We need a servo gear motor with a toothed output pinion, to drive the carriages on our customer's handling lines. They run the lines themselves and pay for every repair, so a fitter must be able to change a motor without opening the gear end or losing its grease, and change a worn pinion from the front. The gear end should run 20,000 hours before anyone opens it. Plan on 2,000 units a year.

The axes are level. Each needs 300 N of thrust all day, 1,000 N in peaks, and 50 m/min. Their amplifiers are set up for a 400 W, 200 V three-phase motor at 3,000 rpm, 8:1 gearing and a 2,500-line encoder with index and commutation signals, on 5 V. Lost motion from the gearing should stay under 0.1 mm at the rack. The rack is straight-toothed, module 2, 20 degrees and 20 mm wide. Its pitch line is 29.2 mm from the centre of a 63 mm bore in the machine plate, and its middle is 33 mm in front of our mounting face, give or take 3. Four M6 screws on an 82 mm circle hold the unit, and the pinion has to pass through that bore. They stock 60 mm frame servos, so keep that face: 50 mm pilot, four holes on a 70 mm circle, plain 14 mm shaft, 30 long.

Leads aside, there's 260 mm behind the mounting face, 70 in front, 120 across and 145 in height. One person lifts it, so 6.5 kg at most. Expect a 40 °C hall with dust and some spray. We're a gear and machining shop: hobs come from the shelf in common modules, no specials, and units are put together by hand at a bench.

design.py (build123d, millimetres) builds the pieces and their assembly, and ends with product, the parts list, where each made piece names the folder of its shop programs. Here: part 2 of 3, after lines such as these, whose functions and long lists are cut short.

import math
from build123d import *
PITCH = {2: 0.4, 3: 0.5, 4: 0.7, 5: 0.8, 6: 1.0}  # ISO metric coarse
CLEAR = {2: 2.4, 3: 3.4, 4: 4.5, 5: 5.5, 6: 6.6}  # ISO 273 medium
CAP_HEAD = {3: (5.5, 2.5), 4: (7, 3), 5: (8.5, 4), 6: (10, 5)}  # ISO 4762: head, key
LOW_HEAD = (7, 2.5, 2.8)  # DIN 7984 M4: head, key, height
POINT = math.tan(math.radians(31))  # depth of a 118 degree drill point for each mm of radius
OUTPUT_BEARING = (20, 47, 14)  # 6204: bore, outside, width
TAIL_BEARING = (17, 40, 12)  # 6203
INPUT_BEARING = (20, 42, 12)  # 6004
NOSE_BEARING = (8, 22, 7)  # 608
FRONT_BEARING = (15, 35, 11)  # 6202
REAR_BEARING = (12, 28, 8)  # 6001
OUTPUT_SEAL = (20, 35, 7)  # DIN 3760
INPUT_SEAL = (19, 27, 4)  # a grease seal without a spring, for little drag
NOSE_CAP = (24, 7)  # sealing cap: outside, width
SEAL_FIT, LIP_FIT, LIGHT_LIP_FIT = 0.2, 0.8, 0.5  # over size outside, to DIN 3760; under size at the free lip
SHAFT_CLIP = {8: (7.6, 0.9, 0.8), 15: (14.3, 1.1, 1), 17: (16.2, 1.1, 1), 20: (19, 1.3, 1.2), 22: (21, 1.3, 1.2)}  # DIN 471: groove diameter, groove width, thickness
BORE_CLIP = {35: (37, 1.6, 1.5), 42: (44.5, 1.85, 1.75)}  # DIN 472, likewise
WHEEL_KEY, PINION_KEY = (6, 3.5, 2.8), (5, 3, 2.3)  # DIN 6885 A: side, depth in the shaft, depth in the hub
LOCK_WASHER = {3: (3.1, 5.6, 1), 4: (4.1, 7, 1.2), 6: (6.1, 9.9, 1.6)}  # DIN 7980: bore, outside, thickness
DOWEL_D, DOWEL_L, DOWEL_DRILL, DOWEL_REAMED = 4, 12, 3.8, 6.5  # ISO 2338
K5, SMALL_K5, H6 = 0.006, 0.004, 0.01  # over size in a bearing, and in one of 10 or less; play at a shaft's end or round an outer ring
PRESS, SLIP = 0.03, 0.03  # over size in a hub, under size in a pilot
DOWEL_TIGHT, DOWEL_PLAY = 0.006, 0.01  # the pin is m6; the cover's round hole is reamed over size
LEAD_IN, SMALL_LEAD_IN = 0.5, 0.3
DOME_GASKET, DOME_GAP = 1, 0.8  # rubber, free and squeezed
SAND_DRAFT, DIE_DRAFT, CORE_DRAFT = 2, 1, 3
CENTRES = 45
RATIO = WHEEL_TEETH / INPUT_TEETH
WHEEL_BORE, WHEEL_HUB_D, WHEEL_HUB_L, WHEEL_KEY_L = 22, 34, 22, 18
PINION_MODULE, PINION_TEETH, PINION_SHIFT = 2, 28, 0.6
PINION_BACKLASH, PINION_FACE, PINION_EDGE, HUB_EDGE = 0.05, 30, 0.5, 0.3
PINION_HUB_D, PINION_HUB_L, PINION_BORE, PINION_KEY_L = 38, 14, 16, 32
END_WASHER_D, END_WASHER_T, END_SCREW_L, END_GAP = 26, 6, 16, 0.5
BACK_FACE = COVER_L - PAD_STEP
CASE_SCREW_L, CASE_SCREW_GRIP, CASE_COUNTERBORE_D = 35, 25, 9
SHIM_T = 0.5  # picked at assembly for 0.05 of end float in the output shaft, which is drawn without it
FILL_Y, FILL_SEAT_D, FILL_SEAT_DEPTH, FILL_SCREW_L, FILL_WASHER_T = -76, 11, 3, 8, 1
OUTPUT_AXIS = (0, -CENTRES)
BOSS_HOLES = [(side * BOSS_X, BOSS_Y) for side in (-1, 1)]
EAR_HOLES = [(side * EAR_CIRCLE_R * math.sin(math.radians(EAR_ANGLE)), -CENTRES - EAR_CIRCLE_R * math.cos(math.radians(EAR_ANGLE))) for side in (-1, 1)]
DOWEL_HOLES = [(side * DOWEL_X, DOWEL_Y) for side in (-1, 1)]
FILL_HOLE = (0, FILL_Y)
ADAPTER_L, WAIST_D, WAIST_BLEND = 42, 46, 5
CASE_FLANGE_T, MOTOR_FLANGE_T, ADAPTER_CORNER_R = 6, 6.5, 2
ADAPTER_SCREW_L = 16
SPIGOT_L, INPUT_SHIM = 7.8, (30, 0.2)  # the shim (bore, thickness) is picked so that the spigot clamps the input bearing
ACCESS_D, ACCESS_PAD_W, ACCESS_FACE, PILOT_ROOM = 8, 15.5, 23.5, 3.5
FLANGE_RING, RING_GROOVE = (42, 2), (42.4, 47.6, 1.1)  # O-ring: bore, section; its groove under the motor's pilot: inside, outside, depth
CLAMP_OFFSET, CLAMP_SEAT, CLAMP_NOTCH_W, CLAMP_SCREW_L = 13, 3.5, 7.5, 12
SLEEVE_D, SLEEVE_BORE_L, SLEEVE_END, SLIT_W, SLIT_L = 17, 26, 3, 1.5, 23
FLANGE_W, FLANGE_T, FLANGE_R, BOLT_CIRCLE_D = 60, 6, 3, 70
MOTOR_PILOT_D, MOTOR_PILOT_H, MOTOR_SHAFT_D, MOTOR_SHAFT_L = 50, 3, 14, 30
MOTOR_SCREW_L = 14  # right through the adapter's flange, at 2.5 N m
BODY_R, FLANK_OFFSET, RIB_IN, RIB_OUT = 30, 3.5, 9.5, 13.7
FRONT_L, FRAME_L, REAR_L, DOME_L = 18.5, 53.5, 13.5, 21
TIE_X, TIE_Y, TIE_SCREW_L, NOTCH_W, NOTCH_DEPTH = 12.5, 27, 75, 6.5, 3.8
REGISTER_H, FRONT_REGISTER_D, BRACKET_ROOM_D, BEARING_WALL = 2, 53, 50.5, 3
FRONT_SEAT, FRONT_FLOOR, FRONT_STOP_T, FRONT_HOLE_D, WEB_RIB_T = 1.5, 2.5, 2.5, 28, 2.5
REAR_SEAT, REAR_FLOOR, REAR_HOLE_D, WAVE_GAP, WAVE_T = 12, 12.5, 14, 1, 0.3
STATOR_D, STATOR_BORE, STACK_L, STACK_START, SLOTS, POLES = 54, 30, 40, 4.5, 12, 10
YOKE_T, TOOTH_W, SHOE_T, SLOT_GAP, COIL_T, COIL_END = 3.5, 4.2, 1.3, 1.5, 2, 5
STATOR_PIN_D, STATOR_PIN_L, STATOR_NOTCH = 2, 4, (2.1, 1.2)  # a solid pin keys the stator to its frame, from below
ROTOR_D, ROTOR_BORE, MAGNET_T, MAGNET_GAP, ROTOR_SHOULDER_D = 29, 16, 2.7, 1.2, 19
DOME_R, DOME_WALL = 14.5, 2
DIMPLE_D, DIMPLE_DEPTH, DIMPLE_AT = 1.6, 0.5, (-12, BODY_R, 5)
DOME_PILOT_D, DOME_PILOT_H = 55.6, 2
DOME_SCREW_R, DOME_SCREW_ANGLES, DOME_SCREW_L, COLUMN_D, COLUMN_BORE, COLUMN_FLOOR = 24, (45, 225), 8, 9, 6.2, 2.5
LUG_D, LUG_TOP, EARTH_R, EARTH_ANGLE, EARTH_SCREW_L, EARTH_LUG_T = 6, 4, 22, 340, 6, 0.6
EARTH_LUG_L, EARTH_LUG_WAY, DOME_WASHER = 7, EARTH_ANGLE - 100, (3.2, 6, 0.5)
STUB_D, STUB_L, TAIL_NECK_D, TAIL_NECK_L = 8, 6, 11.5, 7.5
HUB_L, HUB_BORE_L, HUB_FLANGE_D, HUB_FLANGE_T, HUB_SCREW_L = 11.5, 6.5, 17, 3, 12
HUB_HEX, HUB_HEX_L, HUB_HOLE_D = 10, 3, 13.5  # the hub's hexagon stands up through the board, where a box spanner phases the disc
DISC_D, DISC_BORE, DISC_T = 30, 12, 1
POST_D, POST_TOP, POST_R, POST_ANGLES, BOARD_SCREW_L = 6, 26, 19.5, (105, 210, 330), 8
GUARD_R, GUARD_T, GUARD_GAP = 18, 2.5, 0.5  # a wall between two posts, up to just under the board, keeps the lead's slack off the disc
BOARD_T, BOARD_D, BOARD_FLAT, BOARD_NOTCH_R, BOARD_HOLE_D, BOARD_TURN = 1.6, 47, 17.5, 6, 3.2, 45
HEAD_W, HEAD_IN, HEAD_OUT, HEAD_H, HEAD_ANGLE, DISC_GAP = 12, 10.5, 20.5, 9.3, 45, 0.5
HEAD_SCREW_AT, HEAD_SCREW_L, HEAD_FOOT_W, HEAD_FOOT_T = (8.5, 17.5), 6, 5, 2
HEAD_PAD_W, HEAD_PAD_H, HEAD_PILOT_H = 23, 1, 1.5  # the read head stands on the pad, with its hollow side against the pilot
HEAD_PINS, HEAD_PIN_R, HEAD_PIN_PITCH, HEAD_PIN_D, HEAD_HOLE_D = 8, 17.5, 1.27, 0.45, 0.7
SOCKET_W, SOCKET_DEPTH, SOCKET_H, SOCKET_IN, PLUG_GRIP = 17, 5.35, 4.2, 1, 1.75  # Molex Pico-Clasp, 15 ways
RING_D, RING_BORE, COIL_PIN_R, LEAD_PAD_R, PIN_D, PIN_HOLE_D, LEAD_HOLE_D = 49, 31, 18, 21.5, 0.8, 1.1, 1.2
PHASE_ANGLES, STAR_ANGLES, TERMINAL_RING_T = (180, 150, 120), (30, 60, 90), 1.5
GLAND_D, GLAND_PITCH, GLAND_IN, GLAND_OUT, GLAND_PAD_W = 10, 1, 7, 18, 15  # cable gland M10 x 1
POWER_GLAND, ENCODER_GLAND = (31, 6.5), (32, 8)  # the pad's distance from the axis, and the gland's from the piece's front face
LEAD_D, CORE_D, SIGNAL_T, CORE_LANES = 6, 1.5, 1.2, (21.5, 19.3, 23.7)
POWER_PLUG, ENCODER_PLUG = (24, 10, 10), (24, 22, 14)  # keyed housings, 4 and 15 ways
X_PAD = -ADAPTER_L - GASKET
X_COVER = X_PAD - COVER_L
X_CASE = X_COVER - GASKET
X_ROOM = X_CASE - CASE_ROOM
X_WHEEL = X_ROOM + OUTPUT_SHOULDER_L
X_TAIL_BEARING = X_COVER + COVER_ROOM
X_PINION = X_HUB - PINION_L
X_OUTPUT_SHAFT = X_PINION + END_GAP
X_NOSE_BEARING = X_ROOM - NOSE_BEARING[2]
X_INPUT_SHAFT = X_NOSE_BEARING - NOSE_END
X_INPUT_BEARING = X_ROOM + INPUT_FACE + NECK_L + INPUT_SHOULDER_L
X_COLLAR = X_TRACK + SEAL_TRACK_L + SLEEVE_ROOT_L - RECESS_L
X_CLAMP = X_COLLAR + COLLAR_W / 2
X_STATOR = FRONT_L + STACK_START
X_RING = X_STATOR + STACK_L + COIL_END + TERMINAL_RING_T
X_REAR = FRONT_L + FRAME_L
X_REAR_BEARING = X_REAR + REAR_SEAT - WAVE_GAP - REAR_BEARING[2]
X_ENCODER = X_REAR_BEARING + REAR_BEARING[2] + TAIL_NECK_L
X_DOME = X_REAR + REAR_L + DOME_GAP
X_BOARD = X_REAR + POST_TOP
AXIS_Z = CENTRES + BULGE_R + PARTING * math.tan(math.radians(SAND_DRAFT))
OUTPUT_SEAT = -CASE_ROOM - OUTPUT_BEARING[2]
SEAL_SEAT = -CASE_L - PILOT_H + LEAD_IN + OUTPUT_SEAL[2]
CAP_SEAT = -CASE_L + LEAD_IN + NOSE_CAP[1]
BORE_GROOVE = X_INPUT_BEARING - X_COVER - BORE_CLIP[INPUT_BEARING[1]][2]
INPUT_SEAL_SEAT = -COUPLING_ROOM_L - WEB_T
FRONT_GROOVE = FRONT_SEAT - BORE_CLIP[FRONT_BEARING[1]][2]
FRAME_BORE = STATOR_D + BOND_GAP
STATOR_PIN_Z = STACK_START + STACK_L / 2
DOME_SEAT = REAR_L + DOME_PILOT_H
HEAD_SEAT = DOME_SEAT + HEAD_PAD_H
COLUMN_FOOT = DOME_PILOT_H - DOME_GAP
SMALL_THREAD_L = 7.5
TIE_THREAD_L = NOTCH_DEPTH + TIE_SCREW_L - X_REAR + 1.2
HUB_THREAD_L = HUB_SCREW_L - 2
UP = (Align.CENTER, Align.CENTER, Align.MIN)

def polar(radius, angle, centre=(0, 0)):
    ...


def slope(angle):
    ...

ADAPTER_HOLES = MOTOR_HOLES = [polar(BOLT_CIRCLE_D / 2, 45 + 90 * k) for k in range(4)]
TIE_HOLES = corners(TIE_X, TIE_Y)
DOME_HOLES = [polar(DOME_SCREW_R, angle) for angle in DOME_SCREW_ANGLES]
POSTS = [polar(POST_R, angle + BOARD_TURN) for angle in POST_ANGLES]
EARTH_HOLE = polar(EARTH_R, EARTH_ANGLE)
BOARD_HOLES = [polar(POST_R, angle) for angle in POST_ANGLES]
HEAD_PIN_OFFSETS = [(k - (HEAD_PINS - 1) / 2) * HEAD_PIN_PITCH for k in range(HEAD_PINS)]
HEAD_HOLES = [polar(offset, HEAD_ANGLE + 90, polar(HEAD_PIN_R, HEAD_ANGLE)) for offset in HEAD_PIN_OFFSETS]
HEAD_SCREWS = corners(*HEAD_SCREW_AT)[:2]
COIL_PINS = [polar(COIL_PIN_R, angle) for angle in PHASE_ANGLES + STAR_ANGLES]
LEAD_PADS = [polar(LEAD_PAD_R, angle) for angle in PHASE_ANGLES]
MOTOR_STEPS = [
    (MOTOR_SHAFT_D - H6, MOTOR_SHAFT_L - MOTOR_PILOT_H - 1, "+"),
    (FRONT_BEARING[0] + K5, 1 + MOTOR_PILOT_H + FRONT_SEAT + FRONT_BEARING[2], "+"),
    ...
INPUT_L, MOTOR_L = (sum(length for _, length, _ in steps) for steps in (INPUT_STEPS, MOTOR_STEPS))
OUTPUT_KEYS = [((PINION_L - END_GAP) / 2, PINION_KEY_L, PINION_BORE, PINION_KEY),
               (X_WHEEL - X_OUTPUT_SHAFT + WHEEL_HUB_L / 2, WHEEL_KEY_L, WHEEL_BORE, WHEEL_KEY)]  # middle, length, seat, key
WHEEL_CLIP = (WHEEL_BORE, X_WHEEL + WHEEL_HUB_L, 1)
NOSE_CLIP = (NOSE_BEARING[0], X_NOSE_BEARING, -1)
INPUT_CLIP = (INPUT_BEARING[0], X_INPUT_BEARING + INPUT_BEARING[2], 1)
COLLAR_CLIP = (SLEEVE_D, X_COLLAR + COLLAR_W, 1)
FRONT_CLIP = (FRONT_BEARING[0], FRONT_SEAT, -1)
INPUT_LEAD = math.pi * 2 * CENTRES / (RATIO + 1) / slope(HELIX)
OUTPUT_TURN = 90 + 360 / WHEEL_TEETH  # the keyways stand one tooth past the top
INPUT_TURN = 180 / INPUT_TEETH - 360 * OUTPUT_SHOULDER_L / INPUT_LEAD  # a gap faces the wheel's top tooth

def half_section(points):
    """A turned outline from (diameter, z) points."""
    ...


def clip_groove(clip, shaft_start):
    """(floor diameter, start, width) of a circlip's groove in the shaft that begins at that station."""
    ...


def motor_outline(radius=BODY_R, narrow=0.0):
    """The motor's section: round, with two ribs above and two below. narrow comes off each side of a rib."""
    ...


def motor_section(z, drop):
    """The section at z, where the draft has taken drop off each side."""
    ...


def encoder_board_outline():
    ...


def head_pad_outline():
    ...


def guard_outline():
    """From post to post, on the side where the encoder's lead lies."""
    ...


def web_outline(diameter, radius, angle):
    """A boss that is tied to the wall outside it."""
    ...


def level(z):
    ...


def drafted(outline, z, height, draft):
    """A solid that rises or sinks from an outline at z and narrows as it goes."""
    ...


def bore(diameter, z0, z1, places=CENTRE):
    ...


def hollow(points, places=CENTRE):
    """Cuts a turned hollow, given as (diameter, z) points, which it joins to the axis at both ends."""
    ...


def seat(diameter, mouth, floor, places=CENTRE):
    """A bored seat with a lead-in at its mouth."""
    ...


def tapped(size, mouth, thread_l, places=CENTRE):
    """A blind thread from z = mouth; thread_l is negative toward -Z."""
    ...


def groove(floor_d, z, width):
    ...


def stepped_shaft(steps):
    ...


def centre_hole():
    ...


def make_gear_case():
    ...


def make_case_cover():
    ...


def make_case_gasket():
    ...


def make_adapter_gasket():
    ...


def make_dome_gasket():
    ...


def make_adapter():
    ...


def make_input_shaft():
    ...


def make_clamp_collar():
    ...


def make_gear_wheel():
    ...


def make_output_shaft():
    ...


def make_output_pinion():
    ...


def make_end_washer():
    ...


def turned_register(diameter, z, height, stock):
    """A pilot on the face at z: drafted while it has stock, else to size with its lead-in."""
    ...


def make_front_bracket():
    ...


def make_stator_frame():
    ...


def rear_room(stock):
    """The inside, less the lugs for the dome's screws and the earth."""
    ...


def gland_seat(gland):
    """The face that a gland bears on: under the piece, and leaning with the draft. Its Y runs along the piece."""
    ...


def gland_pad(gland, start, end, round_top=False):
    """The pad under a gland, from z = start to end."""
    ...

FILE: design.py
def rear_casting(stock=0.0):
    """stock stands on the front face, the register, and the read head's pad and pilot."""
    with BuildPart() as casting:
        loft([motor_section(-stock, -stock * slope(DIE_DRAFT)), motor_section(REAR_L, REAR_L * slope(DIE_DRAFT))], ruled=True)
        turned_register(FRAME_BORE, -stock, -REGISTER_H, stock)
        with Locations(level(REAR_L)):
            Cone(DOME_PILOT_D / 2, DOME_PILOT_D / 2 - DOME_PILOT_H * slope(CORE_DRAFT), DOME_PILOT_H, align=UP)
        with Locations(*[(x, y, DOME_SEAT) for x, y in POSTS]):
            Cone(POST_D / 2 + (POST_TOP - DOME_SEAT) * slope(CORE_DRAFT) / 2, POST_D / 2, POST_TOP - DOME_SEAT, align=UP)
        add(drafted(guard_outline(), DOME_SEAT, POST_TOP - GUARD_GAP - DOME_SEAT, CORE_DRAFT))
        add(drafted(head_pad_outline(), DOME_SEAT, HEAD_PAD_H + stock, CORE_DRAFT))
        turned_register(2 * HEAD_IN, HEAD_SEAT + stock, HEAD_PILOT_H - stock, stock)
        add(gland_pad(POWER_GLAND, -stock, REAR_L))
        add(rear_room(stock), mode=Mode.SUBTRACT)
    return casting.part


def gland_thread(gland):
    with Locations(gland_seat(gland)):
        Cylinder(GLAND_D / 2, 2 * (GLAND_IN + 1), mode=Mode.SUBTRACT)


def make_rear_bracket():
    with BuildPart() as bracket:
        add(rear_casting())
        seat(REAR_BEARING[1] + H6, REAR_SEAT - WAVE_GAP - REAR_BEARING[2] - LEAD_IN, REAR_SEAT)
        bore(REAR_HOLE_D, REAR_SEAT, HEAD_SEAT + HEAD_PILOT_H)
        bore(2, REAR_FLOOR, HEAD_SEAT, HEAD_SCREWS)
        tapped(3, 0, TIE_THREAD_L, TIE_HOLES)
        tapped(3, DOME_SEAT, -SMALL_THREAD_L, DOME_HOLES)
        tapped(3, POST_TOP, -SMALL_THREAD_L, POSTS)
        tapped(3, LUG_TOP, SMALL_THREAD_L, [EARTH_HOLE])
        gland_thread(POWER_GLAND)
    return bracket.part


def dome_body():
    """The outside: a short drafted skirt, then the section rounded over to a flat end, with the ribs running on."""
    first, last = CORE_DRAFT, 87
    skirt = DOME_L - DOME_R * (math.sin(math.radians(last)) - math.sin(math.radians(first)))
    drop = skirt * slope(DIE_DRAFT)
    sections = []
    for k in range(9):
        angle = math.radians(first + (last - first) * k / 8)
        z = skirt + DOME_R * (math.sin(angle) - math.sin(math.radians(first)))
        radius = BODY_R - drop - DOME_R * (math.cos(math.radians(first)) - math.cos(angle))
        sections.append(motor_outline(radius, drop + (z - skirt) * slope(2 * DIE_DRAFT)).moved(level(z)))
    with BuildPart() as body:
        loft([motor_section(0, 0), sections[0]], ruled=True)
        loft(sections)
        add(gland_pad(ENCODER_GLAND, 0, DOME_L, round_top=True))
    return body.part


def dome_room():
    """The inside, less the two screw columns."""
    radius, height = BODY_R - DOME_WALL, DOME_L - DOME_WALL
    with BuildPart() as room:
        Cone(radius, radius - height * slope(CORE_DRAFT) / 2, height, align=UP)
        fillet(room.edges().filter_by(GeomType.CIRCLE).sort_by(Axis.Z)[-1], DOME_R - DOME_WALL)
        for angle in DOME_SCREW_ANGLES:
            add(drafted(web_outline(COLUMN_D + 1.2, DOME_SCREW_R, angle), DOME_L, COLUMN_FOOT - DOME_L, CORE_DRAFT / 2), mode=Mode.SUBTRACT)
    return room.part


def dome_wells():
    """The two wells in which the dome's screws lie."""
    floor = COLUMN_FOOT + COLUMN_FLOOR
    with BuildPart() as wells:
        with Locations(*[(x, y, floor) for x, y in DOME_HOLES]):
            Cone(COLUMN_BORE / 2, COLUMN_BORE / 2 + (DOME_L - floor) * slope(CORE_DRAFT) / 2, DOME_L - floor, align=UP)
    return wells.part


def make_dome():
    with BuildPart() as dome:
        add(dome_body())
        add(dome_room(), mode=Mode.SUBTRACT)
        add(dome_wells(), mode=Mode.SUBTRACT)
        bore(CLEAR[3], COLUMN_FOOT, COLUMN_FOOT + COLUMN_FLOOR, DOME_HOLES)
        gland_thread(ENCODER_GLAND)
        hollow([(DIMPLE_D, 0), (DIMPLE_D, DIMPLE_DEPTH), (0, DIMPLE_DEPTH + DIMPLE_D / 2 * POINT)], [Location(DIMPLE_AT, (90, 0, 0))])
    return dome.part


def make_motor_shaft():
    with BuildPart() as shaft:
        stepped_shaft(MOTOR_STEPS)
        centre_hole()
        groove(*clip_groove(FRONT_CLIP, -MOTOR_SHAFT_L))
        tapped(4, MOTOR_L, -HUB_THREAD_L)
    return shaft.part


def hub_outline():
    seat_d = DISC_BORE - 0.05
    return [(HUB_FLANGE_D, 0), (HUB_FLANGE_D, HUB_FLANGE_T), (seat_d, HUB_FLANGE_T), (seat_d, HUB_L - 0.3), (seat_d - 0.6, HUB_L)]


def make_encoder_hub():
    with BuildPart() as hub:
        revolve(half_section([(0, 0), *hub_outline(), (0, HUB_L)]), Axis.Z)
        hollow([(STUB_D + 0.6, 0), (STUB_D, 0.3), (STUB_D, HUB_BORE_L)])
        bore(CLEAR[4], 0, HUB_L)
        with BuildSketch(Plane.XY.offset(HUB_L)):
            Circle(HUB_FLANGE_D / 2)
            RegularPolygon(HUB_HEX / 2, 6, major_radius=False, mode=Mode.SUBTRACT)
        extrude(amount=-HUB_HEX_L, mode=Mode.SUBTRACT)
    return hub.part


def make_encoder_board():
    with BuildPart() as board:
        extrude(encoder_board_outline(), BOARD_T, dir=(0, 0, 1))
        bore(BOARD_HOLE_D, 0, BOARD_T, BOARD_HOLES)
        bore(HEAD_HOLE_D, 0, BOARD_T, HEAD_HOLES)
    return board.part


def make_winding_board():
    with BuildPart() as board:
        Cylinder(RING_D / 2, BOARD_T, align=UP)
        Hole(RING_BORE / 2)
        bore(PIN_HOLE_D, 0, BOARD_T, COIL_PINS)
        bore(LEAD_HOLE_D, 0, BOARD_T, LEAD_PADS)
    return board.part


# ================================================================ bought parts
def ring(inside, outside, height):
    with BuildPart() as part:
        Cylinder(outside / 2, height, align=UP)
        Hole(inside / 2)
    return part.part


def race_d(bearing):
    return bearing[0] + 0.32 * (bearing[1] - bearing[0])


def make_inner_ring(bearing):
    return ring(bearing[0], race_d(bearing), bearing[2])


def make_outer_ring(bearing):
    with BuildPart() as outer:
        Cylinder(bearing[1] / 2, bearing[2], align=UP)
        chamfer(outer.edges().filter_by(GeomType.CIRCLE), 0.3)
        Hole(race_d(bearing) / 2 + 0.25)
    return outer.part


def make_lip_seal(size):
    """Closed at z = 0; the lip looks toward +Z."""
    d, outside, width = size
    with BuildPart() as seal:
        revolve(half_section([(d + 1, 0), (outside - 0.6, 0), (outside + SEAL_FIT, 0.5), (outside + SEAL_FIT, width), (outside - 3, width), (outside - 3, 1.8),
                              (d + 4, 1.8), (d + 4, width - 1), (d + 1.5, width - 1), (d - LIP_FIT, width - 2.2), (d + 1, 2.5)]), Axis.Z)
    return seal.part


def make_grease_seal(size):
    """Closed at z = 0; the thin lip looks toward +Z."""
    d, outside, width = size
    with BuildPart() as seal:
        revolve(half_section([(d + 1.5, 0), (outside - 0.6, 0), (outside + SEAL_FIT, 0.5), (outside + SEAL_FIT, width), (outside - 2.4, width), (outside - 2.4, 1.2),
                              (d + 2.8, 1.2), (d + 0.8, width - 0.6), (d - LIGHT_LIP_FIT, width - 1), (d + 1.5, 0.8)]), Axis.Z)
    return seal.part


def make_sealing_cap(size):
    """Closed at z = 0."""
    outside, width = size
    with BuildPart() as cap:
        Cylinder((outside + SEAL_FIT) / 2, width, align=UP)
        chamfer(cap.edges().filter_by(GeomType.CIRCLE), 0.4)
        bore(outside - 3, 1.5, width)
    return cap.part


def make_flange_ring():
    """An O-ring, drawn as the motor's pilot squeezes it."""
    inside, _, depth = RING_GROOVE
    with BuildPart() as o_ring:
        Cylinder(inside / 2 + 1.1 * FLANGE_RING[1], depth + PILOT_ROOM - MOTOR_PILOT_H, align=UP)
        Hole(inside / 2)
        fillet(o_ring.edges().filter_by(GeomType.CIRCLE), 0.7)
    return o_ring.part


def make_shaft_circlip(shaft_d):
    inside, _, thickness = SHAFT_CLIP[shaft_d]
    depth, lug = 0.7 + shaft_d / 15, 1.1 + shaft_d / 30
    with BuildPart() as clip:
        with BuildSketch():
            with Locations((0.4, 0)):
                Circle(inside / 2 + depth)
            with Locations(*[(0.2 - inside / 2 - lug, side * (lug + 0.5)) for side in (-1, 1)]):
                Circle(lug)
                Circle(0.45 * lug, mode=Mode.SUBTRACT)
            Circle(inside / 2, mode=Mode.SUBTRACT)
            Rectangle(inside, 1.4, align=(Align.MAX, Align.CENTER), mode=Mode.SUBTRACT)
        extrude(amount=thickness)
    return clip.part


def make_bore_circlip(bore_d):
    groove_d, _, thickness = BORE_CLIP[bore_d]
    radius, depth, lug = groove_d / 2, 0.08 * bore_d, 0.06 * bore_d
    with BuildPart() as clip:
        with BuildSketch():
            Circle(radius)
            with Locations((0, 0.7)):
                Circle(radius - depth, mode=Mode.SUBTRACT)
            with Locations(*[polar(radius - 1.6 * lug, angle) for angle in (70, 110)]):
                Circle(lug)
                Circle(lug / 2, mode=Mode.SUBTRACT)
            Rectangle(0.19 * bore_d, radius, align=(Align.CENTER, Align.MIN), mode=Mode.SUBTRACT)
        extrude(amount=thickness)
    return clip.part


def make_stator_pin():
    with BuildPart() as pin:
        Cylinder((STATOR_PIN_D + DOWEL_TIGHT) / 2, STATOR_PIN_L, align=UP)
        chamfer(pin.edges().filter_by(GeomType.CIRCLE), 0.2)
    return pin.part


def make_wave_washer():
    inside, outside, swing = REAR_BEARING[1] / 2 - 3.5, REAR_BEARING[1] / 2 - 0.3, (WAVE_GAP - WAVE_T) / 2
    with BuildPart() as washer:
        for start in range(0, 360, 60):
            rims = [Edge.make_spline([(*polar(r, a), swing * (1 - math.cos(math.radians(3 * a)))) for a in range(start, start + 61, 10)],
                                     tangents=[(*polar(1, a + 90), 0) for a in (start, start + 60)]) for r in (inside, outside)]
            add(Solid.extrude(Face.make_surface_from_curves(*rims), (0, 0, WAVE_T)))
    return washer.part


def make_key(length, side):
    with BuildPart() as key:
        with BuildSketch(Plane.YZ):
            SlotOverall(length, side, rotation=90)
        extrude(amount=side)
    return key.part


def make_dowel():
    with BuildPart() as dowel:
        Cylinder((DOWEL_D + DOWEL_TIGHT) / 2, DOWEL_L, align=UP)
        chamfer(dowel.edges().filter_by(GeomType.CIRCLE), 0.4)
    return dowel.part


def screw_shank(size, length):
    revolve(half_section([(0, 0), (size, 0), (size, 0.12 * size - length), (0.76 * size, -length), (0, -length)]), Axis.Z)


def make_cap_screw(size, length, low=False):
    head, key, height = LOW_HEAD if low else (*CAP_HEAD[size], size)
    with BuildPart() as screw:
        Cylinder(head / 2, height, align=UP)
        chamfer(screw.edges().sort_by(Axis.Z)[-1], size / 12)
        screw_shank(size, length)
        with BuildSketch(Plane.XY.offset(height)):
            RegularPolygon(key / 2, 6, major_radius=False)
        extrude(amount=-0.55 * size, mode=Mode.SUBTRACT)
    return screw.part


def make_round_head_screw(size, length, head, height, key=None):
    """With a cross recess, or a socket for that key."""
    with BuildPart() as screw:
        Cylinder(head / 2, height, align=UP)
        fillet(screw.edges().sort_by(Axis.Z)[-1], 0.6 * height)
        screw_shank(size, length)
        with BuildSketch(Plane.XY.offset(height)):
            if key:
                RegularPolygon(key / 2, 6, major_radius=False)
            else:
                for turn in (0, 90):
                    Rectangle(size * 0.8, size / 4, rotation=turn)
        extrude(amount=-0.6 * height, mode=Mode.SUBTRACT)
    return screw.part


def make_stator_core():
    with BuildPart() as core:
        with BuildSketch():
            Circle(STATOR_BORE / 2 + SHOE_T)
            with PolarLocations(STATOR_BORE / 2, SLOTS, start_angle=180 / SLOTS):
                Rectangle(4 * SHOE_T, SLOT_GAP, mode=Mode.SUBTRACT)
            with PolarLocations((STATOR_BORE + STATOR_D - YOKE_T) / 4, SLOTS):
                Rectangle((STATOR_D - STATOR_BORE - YOKE_T) / 2, TOOTH_W)
            Circle(STATOR_BORE / 2, mode=Mode.SUBTRACT)
        extrude(amount=STACK_L)
        add(ring(STATOR_D - 2 * YOKE_T, STATOR_D, STACK_L))
        with Locations((0, -STATOR_D / 2)):
            Box(*STATOR_NOTCH, STACK_L, align=(Align.CENTER, Align.MIN, Align.MIN), mode=Mode.SUBTRACT)
    return core.part


def make_stator_winding():
    """Twelve tooth coils, the terminal ring behind them and its six pins."""
    start, end, back = STATOR_BORE / 2 + SHOE_T + 0.2, STATOR_D / 2 - YOKE_T - 0.5, STACK_L + COIL_END
    with BuildPart() as winding:
        for k in range(SLOTS):
            with BuildSketch(Plane.YZ.rotated((0, 0, 360 * k / SLOTS)).offset(start)):
                with Locations((0, STACK_L / 2)):
                    RectangleRounded(TOOTH_W + 2 * COIL_T, STACK_L + 2 * COIL_END, 3)
                    Rectangle(TOOTH_W, STACK_L, mode=Mode.SUBTRACT)
            extrude(amount=end - start)
        with Locations(level(back - 1)):
            add(ring(2 * start - 1, 2 * LEAD_PAD_R - 3, TERMINAL_RING_T + 1))
        with Locations(*[(x, y, back + TERMINAL_RING_T) for x, y in COIL_PINS]):
            Cylinder(PIN_D / 2, BOARD_T + 0.8, align=UP)
    return winding.part


def make_rotor():
    with BuildPart() as rotor:
        with BuildSketch():
            Circle(ROTOR_D / 2)
            with PolarLocations(ROTOR_D / 2, POLES):
                Rectangle(2 * MAGNET_T, MAGNET_GAP, mode=Mode.SUBTRACT)
            Circle(ROTOR_BORE / 2, mode=Mode.SUBTRACT)
        extrude(amount=STACK_L)
    return rotor.part


def make_read_head():
    """Stands on z = 0 along +Y: the lamp lies in the lower jaw and the receiver in the upper one."""
    disc = X_ENCODER + HUB_FLANGE_T + DISC_T / 2 - X_REAR - HEAD_SEAT
    with BuildPart() as head:
        Box(HEAD_W, HEAD_OUT, HEAD_H, align=(Align.CENTER, Align.MIN, Align.MIN))
        with BuildSketch():
            with Locations((0, HEAD_SCREW_AT[1])):
                SlotCenterToCenter(2 * HEAD_SCREW_AT[0], HEAD_FOOT_W)
        extrude(amount=HEAD_FOOT_T)
        bore(2 * HEAD_IN, 0, HEAD_H)
        bore(DISC_D + 2, disc - DISC_T / 2 - DISC_GAP, disc + DISC_T / 2 + DISC_GAP)
        bore(CLEAR[2], 0, HEAD_FOOT_T, HEAD_SCREWS)
        with Locations(*[(x, HEAD_PIN_R, HEAD_H) for x in HEAD_PIN_OFFSETS]):
            Cylinder(HEAD_PIN_D / 2, BOARD_T + 1, align=UP)
    return head.part


def make_board_socket():
    """Its mouth is at y = 0 and looks toward -Y."""
    with BuildPart() as socket:
        Box(SOCKET_W, SOCKET_DEPTH, SOCKET_H, align=(Align.CENTER, Align.MIN, Align.MIN))
        with Locations(level(0.5)):
            Box(SOCKET_W - 1.4, SOCKET_DEPTH - 1, SOCKET_H - 1, align=(Align.CENTER, Align.MIN, Align.MIN), mode=Mode.SUBTRACT)
    return socket.part


def make_board_plug():
    with BuildPart() as plug:
        with Locations(level(0.5)):
            Box(SOCKET_W - 1.4 + 2 * PRESS, SOCKET_DEPTH - 1, SOCKET_H - 1, align=(Align.CENTER, Align.MIN, Align.MIN))
        with Locations(level(0.2)):
            Box(SOCKET_W, PLUG_GRIP, SOCKET_H - 0.2, align=(Align.CENTER, Align.MAX, Align.MIN))
    return plug.part


def make_gland():
    """Its hexagon bears at z = 0; the cap nut squeezes a seal onto the lead's sheath."""
    with BuildPart() as gland:
        revolve(half_section([(0, -GLAND_IN), (GLAND_D, -GLAND_IN), (GLAND_D, 0), (10.4, 0), (10.4, 5.5), (14.6, 5.5), (14.6, 12), (13.6, 14), (10.4, GLAND_OUT), (0, GLAND_OUT)]), Axis.Z)
        with BuildSketch():
            RegularPolygon(13 / 2, 6, major_radius=False)
        extrude(amount=3.5)
        bore(LEAD_D, -GLAND_IN, GLAND_OUT)
    return gland.part


def make_access_plug():
    with BuildPart() as plug:
        Cylinder(ACCESS_D / 2 + 1.5, 1.5, align=UP)
        with Locations(level(-5)):
            Cylinder(ACCESS_D / 2 - 0.1, 5, align=UP)
        with Locations(level(-5), level(-3)):
            Cone(ACCESS_D / 2 - 0.1, ACCESS_D / 2 + 0.5, 1.5, align=UP)
    return plug.part


def make_earth_lug():
    with BuildPart() as lug:
        Cylinder(2.8, EARTH_LUG_T, align=UP)
        Box(EARTH_LUG_L - 0.5, 2.4, EARTH_LUG_T, align=(Align.MIN, Align.CENTER, Align.MIN))
        with Locations((EARTH_LUG_L - 1.5, 0, 0)):
            Box(3, 2.4, 2.2, align=UP)
        Hole(1.6)
    return lug.part


def make_lead_plug(size, ways):
    """A keyed housing; the lead enters at x = 0."""
    length, width, height = size
    with BuildPart() as plug:
        Box(length * 0.55, width, height, align=(Align.MIN, Align.CENTER, Align.MIN))
        with BuildSketch(Plane.YZ.offset(length * 0.55)):
            with Locations((0, height / 2)):
                with GridLocations(4.2, 4.2, *ways):
                    RectangleRounded(3.6, 3.6, 0.6)
                    Circle(1, mode=Mode.SUBTRACT)
        extrude(amount=length * 0.45)
        with Locations((length * 0.2, 0, height)):
            Box(length * 0.35, 3.4, 1.5, align=(Align.MIN, Align.CENTER, Align.MIN))
    return plug.part


def make_cable_tie():
    with BuildPart() as tie:
        add(ring(2 * TIE_R, 2 * TIE_R + 2, 4.8))
        with Locations((-TIE_R - 2.5, 0, 2.4)):
            Box(4, 6, 7)
    return tie.part


# ================================================================ leads
TIE_R, TIE_AT = 9.2, (89.5, 131)
# Turns of the coil on the floor: centre x, centre y, radius, height
POWER_TURNS = [(56, 122, 33, 4.3), (54, 139, 41, 9.5)]
ENCODER_TURNS = [(53, 123, 33, 9.5), (55, 126, 36, 15.5)]
POWER_PLUG_AT, ENCODER_PLUG_AT = (40, 79), (36, 58)


def on(x, y=0.0, z=0.0, turn=0.0):
    """A piece on the motor's axis at station x, or y, z away from it, turned about that axis."""
    return Plane(origin=(x, y, AXIS_Z + z), x_dir=(0, 1, 0), z_dir=(1, 0, 0)).location * Rot(0, 0, turn)


def back(x, y=0.0, z=0.0):
    """The same, looking toward the output."""
    return on(x, y, z) * Rot(0, 180, 0)


def below(x):
    """A piece on the output axis."""
    return on(x, 0, -CENTRES, OUTPUT_TURN)


def way(x, y, z, direction):
    return ["frame", [x, y, AXIS_Z + z], list(direction)]


def round_axis(x, radius, angle, heading, climb=0.0):
    """A point on a wire inside the motor; heading 0 is outward, and 90 anticlockwise."""
    return way(x, *polar(radius, angle), (climb, *polar(1, angle + heading)))


def clip_on(clip, z=0.0, turn=0.0):
    size, face, side = clip
    return on(face - (SHAFT_CLIP[size][2] if side < 0 else 0), 0, z, turn)


def in_gland(place, along, direction, aside=(0, 0)):
    """A point on a wire in the gland at that place; direction 1 is outward."""
    plane = Plane(place)
    return ["frame", list(plane.from_local_coords((*aside, along))), list(plane.z_dir * direction)]


def out_of_sheath(place, aside):
    """A core's way from the end of its lead's sheath, in the gland, to the inside of the motor."""
    return [in_gland(place, along, -1, aside) for along in (0, -GLAND_IN)]


def phase_core(place, k):
    """From the power gland round the rear bracket's room to its pad: slack that lets the bracket stand off while it is soldered."""
    lane, pad, under_lug = CORE_LANES[k], PHASE_ANGLES[k], X_REAR + 2.6
    points = out_of_sheath(place, polar(1.3, (225, 135, 315)[k]))
    points += [round_axis(under_lug, lane, angle, -90) for angle in range(228, pad + 25, -22)]
    return points + [round_axis(under_lug + 0.8, LEAD_PAD_R, pad + 12, -90), way(X_RING + BOARD_T, *LEAD_PADS[k], (-1, 0, 0))]


def lead(place, turns, plug_at, plug):
    """From inside its gland down to the floor, round the coil and on to its plug."""
    points = [in_gland(place, 0, 1), in_gland(place, GLAND_OUT, 1), way(place.position.X, 22, -BODY_R - GLAND_OUT - 23, (0, 1, -0.3))]
    for k, (cx, cy, radius, height) in enumerate(turns):
        for angle in range(-15 if k else 0, 240, 45):
            points.append(["frame", [*polar(radius, angle, (cx, cy)), height], [*polar(1, angle + 90), 0]])
        if not k:
            points.append(["frame", [*polar(radius, 280, (cx, cy)), height + 3], [*polar(1, 10), 0]])
    return points + [["frame", [*plug_at, plug[2] / 2], [1, 0, 0]]]


if __name__ == "__main__":
    power_gland, encoder_gland = on(X_REAR) * gland_seat(POWER_GLAND).location, on(X_DOME) * gland_seat(ENCODER_GLAND).location
    case_screw, adapter_screw, motor_screw = make_cap_screw(5, CASE_SCREW_L), make_cap_screw(4, ADAPTER_SCREW_L, low=True), make_cap_screw(4, MOTOR_SCREW_L)
    gland, head_screw = make_gland(), make_round_head_screw(2, HEAD_SCREW_L, 4, 1.6)
    tie_screw, dowel, lock_washer = make_cap_screw(3, TIE_SCREW_L), make_dowel(), ring(*LOCK_WASHER[4])
    dome_screw, dome_washer, board_screw = make_cap_screw(3, DOME_SCREW_L), ring(*DOME_WASHER), make_round_head_screw(3, BOARD_SCREW_L, 5.6, 2.4)
    board_place = on(X_BOARD, turn=BOARD_TURN)
    socket_place = board_place * Pos(0, SOCKET_IN - BOARD_FLAT, BOARD_T)
    key_places = [below(X_OUTPUT_SHAFT + middle) * Pos(seat_d / 2 - key[1], 0, 0) for middle, _, seat_d, key in OUTPUT_KEYS]
    assembly = Compound(children=[
        on(X_CASE) * make_gear_case(),  # Gear case-1
        on(X_CASE) * make_case_gasket(),  # Case gasket-1
        on(X_COVER) * make_case_cover(),  # Case cover-1
        *[on(X_CASE - DOWEL_L / 2, *at) * dowel for at in DOWEL_HOLES],  # Dowel
        *[on(X_COVER + CASE_SCREW_GRIP, *at) * case_screw for at in BOSS_HOLES],  # Case screw
        *[back(X_CASE - CASE_SCREW_GRIP, *at) * case_screw for at in EAR_HOLES],  # Case screw

        on(X_COVER + BACK_FACE - FILL_SEAT_DEPTH, *FILL_HOLE) * ring(5.3, 10, FILL_WASHER_T),  # Sealing washer-1
        on(X_COVER + BACK_FACE - FILL_SEAT_DEPTH + FILL_WASHER_T, *FILL_HOLE) * make_cap_screw(5, FILL_SCREW_L),  # Grease screw-1
        below(X_CASE + SEAL_SEAT - OUTPUT_SEAL[2]) * make_lip_seal(OUTPUT_SEAL),  # Output seal-1
        below(X_OUTPUT_SHAFT) * make_output_shaft(),  # Output shaft-1
        below(X_WHEEL) * make_gear_wheel(),  # Gear wheel-1
        key_places[1] * make_key(WHEEL_KEY_L, WHEEL_KEY[0]),  # Wheel key-1
        clip_on(WHEEL_CLIP, -CENTRES, OUTPUT_TURN) * make_shaft_circlip(WHEEL_BORE),  # Wheel circlip-1
        below(X_CASE + OUTPUT_SEAT) * make_inner_ring(OUTPUT_BEARING),  # Output bearing inner-1
        below(X_CASE + OUTPUT_SEAT) * make_outer_ring(OUTPUT_BEARING),  # Output bearing outer-1
        below(X_TAIL_BEARING) * make_inner_ring(TAIL_BEARING),  # Tail bearing inner-1
        below(X_TAIL_BEARING) * make_outer_ring(TAIL_BEARING),  # Tail bearing outer-1
        below(X_TAIL_BEARING + TAIL_BEARING[2]) * ring(28, TAIL_BEARING[1] - 0.1, SHIM_T),  # Shim-1
        below(X_PINION) * make_output_pinion(),  # Output pinion-1
        key_places[0] * make_key(PINION_KEY_L, PINION_KEY[0]),  # Pinion key-1
        below(X_PINION - END_WASHER_T) * make_end_washer(),  # End washer-1
        back(X_PINION - END_WASHER_T, *OUTPUT_AXIS) * ring(*LOCK_WASHER[6]),  # End lock washer-1
        back(X_PINION - END_WASHER_T - LOCK_WASHER[6][2], *OUTPUT_AXIS) * make_cap_screw(6, END_SCREW_L),  # End screw-1
        on(X_INPUT_SHAFT, turn=INPUT_TURN) * make_input_shaft(),  # Input shaft-1
        on(X_NOSE_BEARING) * make_inner_ring(NOSE_BEARING),  # Nose bearing inner-1
        on(X_NOSE_BEARING) * make_outer_ring(NOSE_BEARING),  # Nose bearing outer-1
        clip_on(NOSE_CLIP) * make_shaft_circlip(NOSE_BEARING[0]),  # Nose circlip-1
        on(X_CASE + CAP_SEAT - NOSE_CAP[1]) * make_sealing_cap(NOSE_CAP),  # Nose cap-1
        on(X_INPUT_BEARING) * make_inner_ring(INPUT_BEARING),  # Input bearing inner-1
        on(X_INPUT_BEARING) * make_outer_ring(INPUT_BEARING),  # Input bearing outer-1
        clip_on(INPUT_CLIP) * make_shaft_circlip(INPUT_BEARING[0]),  # Input circlip-1
        on(X_COVER + BORE_GROOVE) * make_bore_circlip(INPUT_BEARING[1]),  # Bore circlip-1
        on(X_INPUT_BEARING + INPUT_BEARING[2]) * ring(INPUT_SHIM[0], INPUT_BEARING[1] - 0.1, INPUT_SHIM[1]),  # Input shim-1
        on(X_PAD) * make_adapter_gasket(),  # Adapter gasket-1
        on(0) * make_adapter(),  # Adapter-1
        back(INPUT_SEAL_SEAT) * make_grease_seal(INPUT_SEAL),  # Input seal-1
        *[on(CASE_FLANGE_T - ADAPTER_L, *at) * lock_washer for at in ADAPTER_HOLES],  # Adapter lock washer
        *[on(CASE_FLANGE_T - ADAPTER_L + LOCK_WASHER[4][2], *at) * adapter_screw for at in ADAPTER_HOLES],  # Adapter screw
        on(X_COLLAR) * make_clamp_collar(),  # Clamp collar-1
        clip_on(COLLAR_CLIP, turn=45) * make_shaft_circlip(SLEEVE_D),  # Collar circlip-1
        on(X_CLAMP, CLAMP_SEAT, -CLAMP_OFFSET) * Rot(0, 90, 0) * make_cap_screw(4, CLAMP_SCREW_L),  # Clamp screw-1
        on(X_CLAMP, ACCESS_FACE, -CLAMP_OFFSET) * Rot(0, 90, 0) * make_access_plug(),  # Access plug-1
        on(-PILOT_ROOM - RING_GROOVE[2]) * make_flange_ring(),  # Flange ring-1
        on(0) * make_front_bracket(),  # Front bracket-1
        *[on(FLANGE_T, *at) * lock_washer for at in MOTOR_HOLES],  # Lock washer
        *[on(FLANGE_T + LOCK_WASHER[4][2], *at) * motor_screw for at in MOTOR_HOLES],  # Motor screw
        *[back(NOTCH_DEPTH, *at) * tie_screw for at in TIE_HOLES],  # Tie screw
        on(FRONT_L) * make_stator_frame(),  # Stator frame-1
        on(X_STATOR) * make_stator_core(),  # Stator core-1
        on(X_STATOR) * make_stator_winding(),  # Stator winding-1
        on(FRONT_L + STATOR_PIN_Z, 0, -BODY_R) * Rot(-90, 0, 0) * make_stator_pin(),  # Stator pin-1
        on(X_RING) * make_winding_board(),  # Winding board-1
        on(-MOTOR_SHAFT_L) * make_motor_shaft(),  # Motor shaft-1
        on(X_STATOR) * make_rotor(),  # Rotor-1
        on(FRONT_SEAT) * make_inner_ring(FRONT_BEARING),  # Front bearing inner-1
        on(FRONT_SEAT) * make_outer_ring(FRONT_BEARING),  # Front bearing outer-1
        clip_on(FRONT_CLIP) * make_shaft_circlip(FRONT_BEARING[0]),  # Front circlip-1
        on(FRONT_GROOVE) * make_bore_circlip(FRONT_BEARING[1]),  # Front bore circlip-1
        on(X_REAR_BEARING) * make_inner_ring(REAR_BEARING),  # Rear bearing inner-1
        on(X_REAR_BEARING) * make_outer_ring(REAR_BEARING),  # Rear bearing outer-1
        on(X_REAR_BEARING + REAR_BEARING[2]) * make_wave_washer(),  # Wave washer-1
        on(X_REAR) * make_rear_bracket(),  # Rear bracket-1
        back(X_REAR + LUG_TOP, *EARTH_HOLE) * Rot(0, 0, 180 - EARTH_LUG_WAY) * make_earth_lug(),  # Earth lug-1
        back(X_REAR + LUG_TOP - EARTH_LUG_T, *EARTH_HOLE) * ring(*LOCK_WASHER[3]),  # Earth lock washer-1
        back(X_REAR + LUG_TOP - EARTH_LUG_T - LOCK_WASHER[3][2], *EARTH_HOLE) * make_round_head_screw(3, EARTH_SCREW_L, 5.6, 2.4),  # Earth screw-1
        power_gland * gland,  # Cable gland-1
        on(X_ENCODER) * make_encoder_hub(),  # Encoder hub-1
        on(X_ENCODER + HUB_FLANGE_T) * ring(DISC_BORE, DISC_D, DISC_T),  # Code disc-1
        on(X_ENCODER + HUB_L) * make_round_head_screw(4, HUB_SCREW_L, 7.6, 2.2, 2.5),  # Hub screw-1
        board_place * make_encoder_board(),  # Encoder board-1
        on(X_REAR + HEAD_SEAT) * make_read_head(),  # Read head-1
        *[on(X_REAR + HEAD_SEAT + HEAD_FOOT_T, *at) * head_screw for at in HEAD_SCREWS],  # Head screw
        socket_place * make_board_socket(),  # Board socket-1
        socket_place * make_board_plug(),  # Board plug-1
        *[on(X_BOARD + BOARD_T, *at) * board_screw for at in POSTS],  # Board screw
        on(X_DOME - (DOME_GAP + DOME_GASKET) / 2) * make_dome_gasket(),  # Dome gasket-1
        on(X_DOME) * make_dome(),  # Dome-1
        *[on(X_DOME + COLUMN_FOOT + COLUMN_FLOOR, *at) * dome_washer for at in DOME_HOLES],  # Dome washer
        *[on(X_DOME + COLUMN_FOOT + COLUMN_FLOOR + DOME_WASHER[2], *at) * dome_screw for at in DOME_HOLES],  # Dome screw
        encoder_gland * gland,  # Cable gland-2
        Location((*POWER_PLUG_AT, 0)) * make_lead_plug(POWER_PLUG, (2, 2)),  # Power plug-1
        Location((*ENCODER_PLUG_AT, 0)) * make_lead_plug(ENCODER_PLUG, (5, 3)),  # Encoder plug-1
        Location((*TIE_AT, TIE_R + 1), (90, 0, 0)) * make_cable_tie(),  # Cable tie-1
    ])

    CASE_PAINT, MOTOR_PAINT, FRAME_PAINT = "#d2d4d2 paint", "#cbcbb9 paint", "#cfcbac paint"
    ALONG, AGAINST = [1, 0, 0], [-1, 0, 0]

    def made(name, material, finish):
        return {name: {"folder": name.lower().replace(" ", "_"), "material": material, "finish": finish}}

    def bearing_pieces(name, number):
        return {f"{name} bearing {part}": {"bought": f"BEARING {number}"} for part in ("inner", "outer")}

    def rings(name):
        return [f"{name} bearing inner-1", f"{name} bearing outer-1"]

    def copies(name, *numbers):
        return [f"{name}-{k}" for k in numbers]

    def put(names, direction=None, travel=None, **more):
        step = {"put": [name if name[0] == "@" else f"{name}-1" for name in [names]] if isinstance(names, str) else names}
        return step | ({"from": direction, "travel": travel} if direction else {}) | more

    def with_washer(screw, washer, k, side=ALONG, path=None):
        """The washer goes onto its screw first, and both go in together."""
        group = {"group": f"{screw} {k}", "steps": [put(copies(screw, k)), put(copies(washer, k), [-v for v in side], 18)]}
        return [group, put(f"@{screw} {k}", path=path) if path else put(f"@{screw} {k}", side, 20)]

    def circlip(standard, size, thickness, grams):
        return {"bought": f"circlip DIN {standard} {size} x {thickness}", "material": "spring steel", "finish": "blackened steel", "grams": grams, "flexible": True}

    MOTOR_SET = f"frameless servo motor {STATOR_D} x {STACK_L}, {SLOTS} slots, {POLES} poles, 400 W 200 V 2.5 A, 1.3 N m"
    RATED, PEAK, RPM = 1.3, 3.8, 3000
    EFFICIENCY = 0.93  # 0.04 N m of drag in the input's seal and bearings, then 0.96 through the mesh and the output
    gland_way = list(Plane(power_gland).z_dir)
    key_way = [0, *polar(1, OUTPUT_TURN)]
    plug_way = (0, *polar(1, BOARD_TURN - 90))
    plug_end = polar(BOARD_FLAT - SOCKET_IN + PLUG_GRIP, BOARD_TURN - 90)
    product = {
        "name": "Servo gear motor 400 W, 8:1, with output pinion",
        "yearly": 2000,
        "pieces": {
            **made("Gear case", "cast iron", CASE_PAINT),
            **made("Case cover", "cast iron", CASE_PAINT),
            **made("Adapter", "aluminium A356", CASE_PAINT),
            # The two card gaskets are oil-proof fibre gasket board
            **made("Case gasket", "card", "#3a3632 card"),
            **made("Adapter gasket", "card", "#3a3632 card"),
            **made("Dome gasket", "rubber NBR", "black rubber"),
            **made("Input shaft", "case-hardening steel 16MnCr5", "steel"),
            **made("Clamp collar", "steel C45", "blackened steel"),
            **made("Gear wheel", "case-hardening steel 16MnCr5", "steel"),
            **made("Output shaft", "alloy steel 42CrMo4", "steel"),
            **made("Output pinion", "steel C45", "#5c5a57 steel"),
            **made("End washer", "steel C45", "blackened steel"),
            **made("Front bracket", "aluminium A380", MOTOR_PAINT),
            **made("Stator frame", "aluminium 6063-T6", FRAME_PAINT),
            **made("Rear bracket", "aluminium A380", MOTOR_PAINT),
            **made("Dome", "aluminium A380", MOTOR_PAINT),
            **made("Motor shaft", "steel C45", "steel"),
            **made("Encoder hub", "aluminium 6061-T6", "aluminium"),
            **made("Encoder board", "FR4", "green plastic"),
            **made("Winding board", "FR4", "green plastic"),
            # The reducer's four bearings are open and run in its grease. The motor's two are shielded (2Z) and filled for life
            # with polyurea grease for 160 C; their shields are not drawn
            **bearing_pieces("Output", 6204), **bearing_pieces("Tail", 6203), **bearing_pieces("Input", 6004),
            **bearing_pieces("Nose", 608), **bearing_pieces("Front", 6202), **bearing_pieces("Rear", 6001),
            "Dowel": {"bought": f"ISO2338 {DOWEL_D}x{DOWEL_L}"},
            "Case screw": {"bought": f"ISO4762 M5x{CASE_SCREW_L}", "finish": "blackened steel"},
            "Grease screw": {"bought": f"ISO4762 M5x{FILL_SCREW_L}", "finish": CASE_PAINT},
            "Sealing washer": {"bought": "NYLON M5"},
            "End screw": {"bought": f"ISO4762 M6x{END_SCREW_L}", "finish": "blackened steel"},
            "Adapter screw": {"bought": f"low head socket cap screw DIN 7984 M4 x {ADAPTER_SCREW_L}, 8.8", "material": "bolt steel 23MnB4", "finish": CASE_PAINT, "grams": 2,
                              "threads": [{"male": True, "d": 4, "pitch": PITCH[4], "from": [0, 0, 0], "to": [0, 0, -ADAPTER_SCREW_L]}]},
            "Clamp screw": {"bought": f"ISO4762 M4x{CLAMP_SCREW_L}", "finish": "blackened steel"},
            "Motor screw": {"bought": f"ISO4762 M4x{MOTOR_SCREW_L}", "finish": "blackened steel"},
            "Tie screw": {"bought": f"ISO4762 M3x{TIE_SCREW_L}", "finish": "blackened steel"},
            "Dome screw": {"bought": f"ISO4762 M3x{DOME_SCREW_L}"},
            "Board screw": {"bought": f"ISO7045 M3x{BOARD_SCREW_L}"},
            "Head screw": {"bought": f"ISO7045 M2x{HEAD_SCREW_L}"},
            "Earth screw": {"bought": f"ISO7045 M3x{EARTH_SCREW_L}"},
            "Hub screw": {"bought": f"ISO7380 M4x{HUB_SCREW_L}"},
            "Lock washer": {"bought": "spring lock washer DIN 7980 M4", "material": "spring steel", "finish": "blackened steel", "grams": 0.2},
            "Adapter lock washer": {"bought": "spring lock washer DIN 7980 M4", "material": "spring steel", "finish": CASE_PAINT, "grams": 0.2},
            "End lock washer": {"bought": "spring lock washer DIN 7980 M6", "material": "spring steel", "finish": "blackened steel", "grams": 0.4},
            "Earth lock washer": {"bought": "spring lock washer DIN 7980 M3", "material": "spring steel", "finish": "zinc steel", "grams": 0.1},
            "Dome washer": {"bought": "copper sealing washer M3, 3.2 x 6 x 0.5", "material": "copper", "finish": "copper", "grams": 0.1},
            "Output seal": {"bought": "shaft lip seal DIN 3760 A 20 x 35 x 7", "material": "rubber NBR", "finish": "black rubber", "grams": 7},
            "Input seal": {"bought": "low-friction shaft lip seal without spring, G 19 x 27 x 4", "material": "rubber NBR", "finish": "black rubber", "grams": 2},
            "Nose cap": {"bought": "sealing cap VK 24 x 7, rubber on steel", "material": "rubber NBR", "finish": "black rubber", "grams": 5},
            "Flange ring": {"bought": f"O-ring {FLANGE_RING[0]} x {FLANGE_RING[1]}", "material": "rubber NBR", "finish": "black rubber", "grams": 0.5},
            "Wheel key": {"bought": f"parallel key DIN 6885 A 6 x 6 x {WHEEL_KEY_L}", "material": "steel C45", "finish": "steel", "grams": 5},
            "Pinion key": {"bought": f"parallel key DIN 6885 A 5 x 5 x {PINION_KEY_L}", "material": "steel C45", "finish": "steel", "grams": 6},
            "Wheel circlip": circlip(471, 22, 1.2, 1.5),
            "Input circlip": circlip(471, 20, 1.2, 1.3),
            "Collar circlip": circlip(471, 17, 1, 0.8),
            "Front circlip": circlip(471, 15, 1, 0.7),
            "Nose circlip": circlip(471, 8, 0.8, 0.2),
            "Bore circlip": circlip(472, 42, 1.75, 5.4),
            "Front bore circlip": circlip(472, 35, 1.5, 3.5),
            "Stator pin": {"bought": f"ISO2338 {STATOR_PIN_D}x{STATOR_PIN_L}"},
            "Input shim": {"bought": "shim ring DIN 988 30 x 42 x 0.2", "material": "spring steel", "finish": "steel", "grams": 1.1},
            "Shim": {"bought": "shim ring DIN 988 28 x 40 x 0.5", "material": "spring steel", "finish": "steel", "grams": 2.5},
            "Wave washer": {"bought": "wave spring washer for bearing 6001, 21 x 27.4 x 0.3, free height 2", "material": "spring steel", "finish": "blackened steel", "grams": 0.6, "flexible": True},
            "Access plug": {"bought": "ribbed rubber blanking plug 8 mm", "material": "rubber NBR", "finish": "black rubber", "grams": 0.5},
            "Stator core": {"bought": MOTOR_SET, "material": "electrical steel M270-35A", "finish": "dark grey steel", "grams": 333},
            "Stator winding": {"bought": MOTOR_SET, "material": "copper", "finish": "copper", "grams": 141},
            "Rotor": {"bought": MOTOR_SET, "material": "electrical steel M270-35A", "finish": "nickel", "grams": 133},
            "Code disc": {"bought": f"encoder code disc 30 x 12 x 1, 2500 lines with index and UVW tracks for {POLES} poles", "material": "glass", "finish": "clear", "grams": 1.5},
            "Read head": {"bought": "optical encoder read head, six channels, 5 V 30 mA, -40 to 115 C", "material": "PC", "finish": "black plastic", "grams": 2},
            "Board socket": {"bought": "socket Molex Pico-Clasp 202396-1507, 15 ways, 1 A, to 105 C", "material": "PA6", "finish": "white plastic", "grams": 0.3},
            "Board plug": {"bought": "plug Molex Pico-Clasp 501330-1500, 15 ways, 1 A, to 105 C", "material": "PA6", "finish": "white plastic", "grams": 0.2},
            "Earth lug": {"bought": "crimp ring terminal M3, 0.5 mm2", "material": "copper", "finish": "tin", "grams": 0.3},
            "Cable gland": {"bought": "GLAND M10", "finish": "black plastic"},
            "Power plug": {"bought": "keyed plug AMP 172167-1, 4 ways, 600 V 9 A", "material": "PA6", "finish": "white plastic", "grams": 3},
            "Encoder plug": {"bought": "keyed plug AMP 172171-1, 15 ways", "material": "PA6", "finish": "white plastic", "grams": 8},
            "Cable tie": {"bought": "cable tie 4.8 mm", "material": "PA6", "finish": "grey plastic", "grams": 0.6},
        },
        "bodies": {
            "frame": ["Gear case-1"],
            "output": ["Output shaft-1", "Gear wheel-1", "Wheel key-1", "Wheel circlip-1", "Output bearing inner-1", "Tail bearing inner-1",
                       "Output pinion-1", "Pinion key-1", "End washer-1", "End lock washer-1", "End screw-1"],
            "rotor": ["Input shaft-1", "Nose bearing inner-1", "Input bearing inner-1", "Nose circlip-1", "Input circlip-1", "Clamp collar-1", "Collar circlip-1",
                      "Clamp screw-1", "Motor shaft-1", "Rotor-1", "Front bearing inner-1", "Front circlip-1", "Rear bearing inner-1", "Encoder hub-1", "Code disc-1", "Hub screw-1"],
        },
        # Screws without a washer, the turning clamp and hub screws among them, go in with thread locker, which is not listed
        "joins": [
            *[[name, "Gear case-1", "press"] for name in ("Dowel-1", "Dowel-2", "Output seal-1", "Nose cap-1")],
            *[[name, "Output shaft-1", "press"] for name in ("Gear wheel-1", "Output bearing inner-1", "Tail bearing inner-1")],
            *[[name, "Input shaft-1", "press"] for name in ("Nose bearing inner-1", "Input bearing inner-1")],
            *[[name, "Motor shaft-1", "press"] for name in ("Rotor-1", "Front bearing inner-1", "Rear bearing inner-1")],
            ["Input seal-1", "Adapter-1", "press"],
            ["Access plug-1", "Adapter-1", "press"],
            ["Clamp collar-1", "Input shaft-1", "clamp"],
            ["Input shaft-1", "Motor shaft-1", "clamp"],
            ["Stator core-1", "Stator frame-1", "glue"],  # epoxy for 155 C; the pin takes the torque
            ["Stator pin-1", "Stator frame-1", "press"],
            ["Winding board-1", "Stator winding-1", "solder"],
            ["Code disc-1", "Encoder hub-1", "glue"],  # centred on the hub's bore within 0.005 under a microscope before the glue sets
            ["Read head-1", "Encoder board-1", "solder"],
            ["Board socket-1", "Encoder board-1", "solder"],
            ["Board plug-1", "Board socket-1", "press"],
        ],
        "joints": [
            {"name": "output", "type": "hinge", "on": "frame", "moves": "output", "at": [X_ROOM, 0, AXIS_Z - CENTRES], "axis": ALONG},
            {"name": "rotor", "type": "hinge", "on": "frame", "moves": "rotor", "at": [0, 0, AXIS_Z], "axis": ALONG},
        ],
        "couples": [{"follows": "rotor", "drive": "output", "ratio": -RATIO, "between": ["Input shaft-1", "Gear wheel-1"]}],
        "drives": [{"joint": "output", "by": ["Stator core-1", "Rotor-1"], "rated": round(RATED * RATIO * EFFICIENCY, 1), "peak": round(PEAK * RATIO * EFFICIENCY),
                    "speed": RPM * 6 / RATIO, "brake": False}],
        "tools": [{"on": "Output pinion-1", "at": [X_PINION + PINION_FACE / 2, PINION_MODULE * PINION_TEETH / 2, AXIS_Z - CENTRES], "payload_kg": 30}],
        # Rails, both from the host's servo amplifier, which holds their fuses and the motor's overload trip, and whose stop circuit cuts the first:
        #   U, V, W: 200 V three-phase, 2.5 A rated, 7.5 A peak. Power plug, power lead (4 x 0.5 mm2), winding board, coils in star.
        #            The fourth core is the earth, on its own screw in the rear bracket.
        #   +5 V: 0.25 A. Encoder plug, shielded encoder lead, board plug, encoder board, read head.
        #            A, B, Z, U, V and W go back as RS-422 pairs in the same lead. The unit has no brake and no fan.
        # Both leads have ETFE cores for 150 C in a cross-linked sheath for 125 C.
        "cables": [
            {"d": LEAD_D, "finish": "black rubber", "through": lead(power_gland, POWER_TURNS, POWER_PLUG_AT, POWER_PLUG)},
            {"d": LEAD_D, "finish": "black rubber", "through": lead(encoder_gland, ENCODER_TURNS, ENCODER_PLUG_AT, ENCODER_PLUG)},
            *[{"d": CORE_D, "finish": f"{colour} plastic", "through": phase_core(power_gland, k)} for k, colour in enumerate(("red", "white", "black"))],
            {"d": CORE_D, "finish": "green plastic", "through": [
                *out_of_sheath(power_gland, polar(1.3, 45)), round_axis(X_REAR + 7.5, 19.5, 292, 90, -0.1),
                way(X_REAR + LUG_TOP - 1.1, *polar(EARTH_LUG_L, EARTH_LUG_WAY, EARTH_HOLE), (0, *polar(-1, EARTH_LUG_WAY)))]},
            # The encoder's fine cores lie flat, in a loop of slack outside the disc's guard that lets the dome come off; drawn as one
            {"d": SIGNAL_T, "finish": "grey plastic", "through": [
                *out_of_sheath(encoder_gland, (1.5, 0)), round_axis(X_DOME + 5, 22, 295, 80, -0.2), round_axis(X_DOME + 3, 26.3, 335, 90),
                round_axis(X_DOME + 5, 23.3, 350, 180, 0.7), round_axis(X_DOME + 7.5, 20.3, 336, 270, 0.2), round_axis(X_BOARD - 0.5, 22, 316, 0, 3),
                way(X_BOARD + BOARD_T + SOCKET_H / 2, *plug_end, [-v for v in plug_way])]},
        ],
        # Each lead is threaded through its loose gland and joined inside; the gland's cap nut is then tightened on its sheath
        "order": [
            put("Gear case"),
            put(copies("Dowel", 1, 2), ALONG, 15),
            {"group": "output", "steps": [
                put("Output shaft"), put("Wheel key", key_way, 15), put("Gear wheel", ALONG, 45), put("Wheel circlip", ALONG, 20),
                put(rings("Output"), AGAINST, 75), put(rings("Tail"), ALONG, 15)]},
            put("@output", ALONG, 100),
            put("Case gasket", ALONG, 25),
            {"group": "cover", "steps": [put("Case cover"), put("Shim", AGAINST, 25), put("Bore circlip", ALONG, 25)]},
            put("@cover", ALONG, 25),
            put(copies("Case screw", 1, 2), ALONG, 50),
            put(copies("Case screw", 3, 4), AGAINST, 60),
            put("Output seal", AGAINST, 55),
            {"group": "input", "steps": [put("Input shaft"), put(rings("Input"), ALONG, 60), put("Input circlip", ALONG, 50)]},
            put("@input", ALONG, 70, lead=INPUT_LEAD, at=[0, 0, AXIS_Z]),
            # Pressed on by its inner ring from the mounting face, while the shaft stands on an anvil in its sleeve
            put(rings("Nose"), AGAINST, 30),
            put("Nose circlip", AGAINST, 20),
            put("Nose cap", AGAINST, 12),
            put("Input shim", ALONG, 50),
            put("Adapter gasket", ALONG, 40),
            {"group": "adapter", "steps": [put("Adapter"), put("Input seal", AGAINST, 15)]},
            put("@adapter", ALONG, 48),
            # These four are laid in from the side, and a straight 2.5 driver turns them through the tapped holes of the motor's flange
            *[step for k, (y, _) in enumerate(ADAPTER_HOLES, 1)
              for step in with_washer("Adapter screw", "Adapter lock washer", k, path=[[ADAPTER_SCREW_L + 1, 0, 0], [0, math.copysign(20, y), 0]])],
            put("Clamp collar", ALONG, 25),
            put("Collar circlip", ALONG, 15),
            put("Flange ring", ALONG, 15),
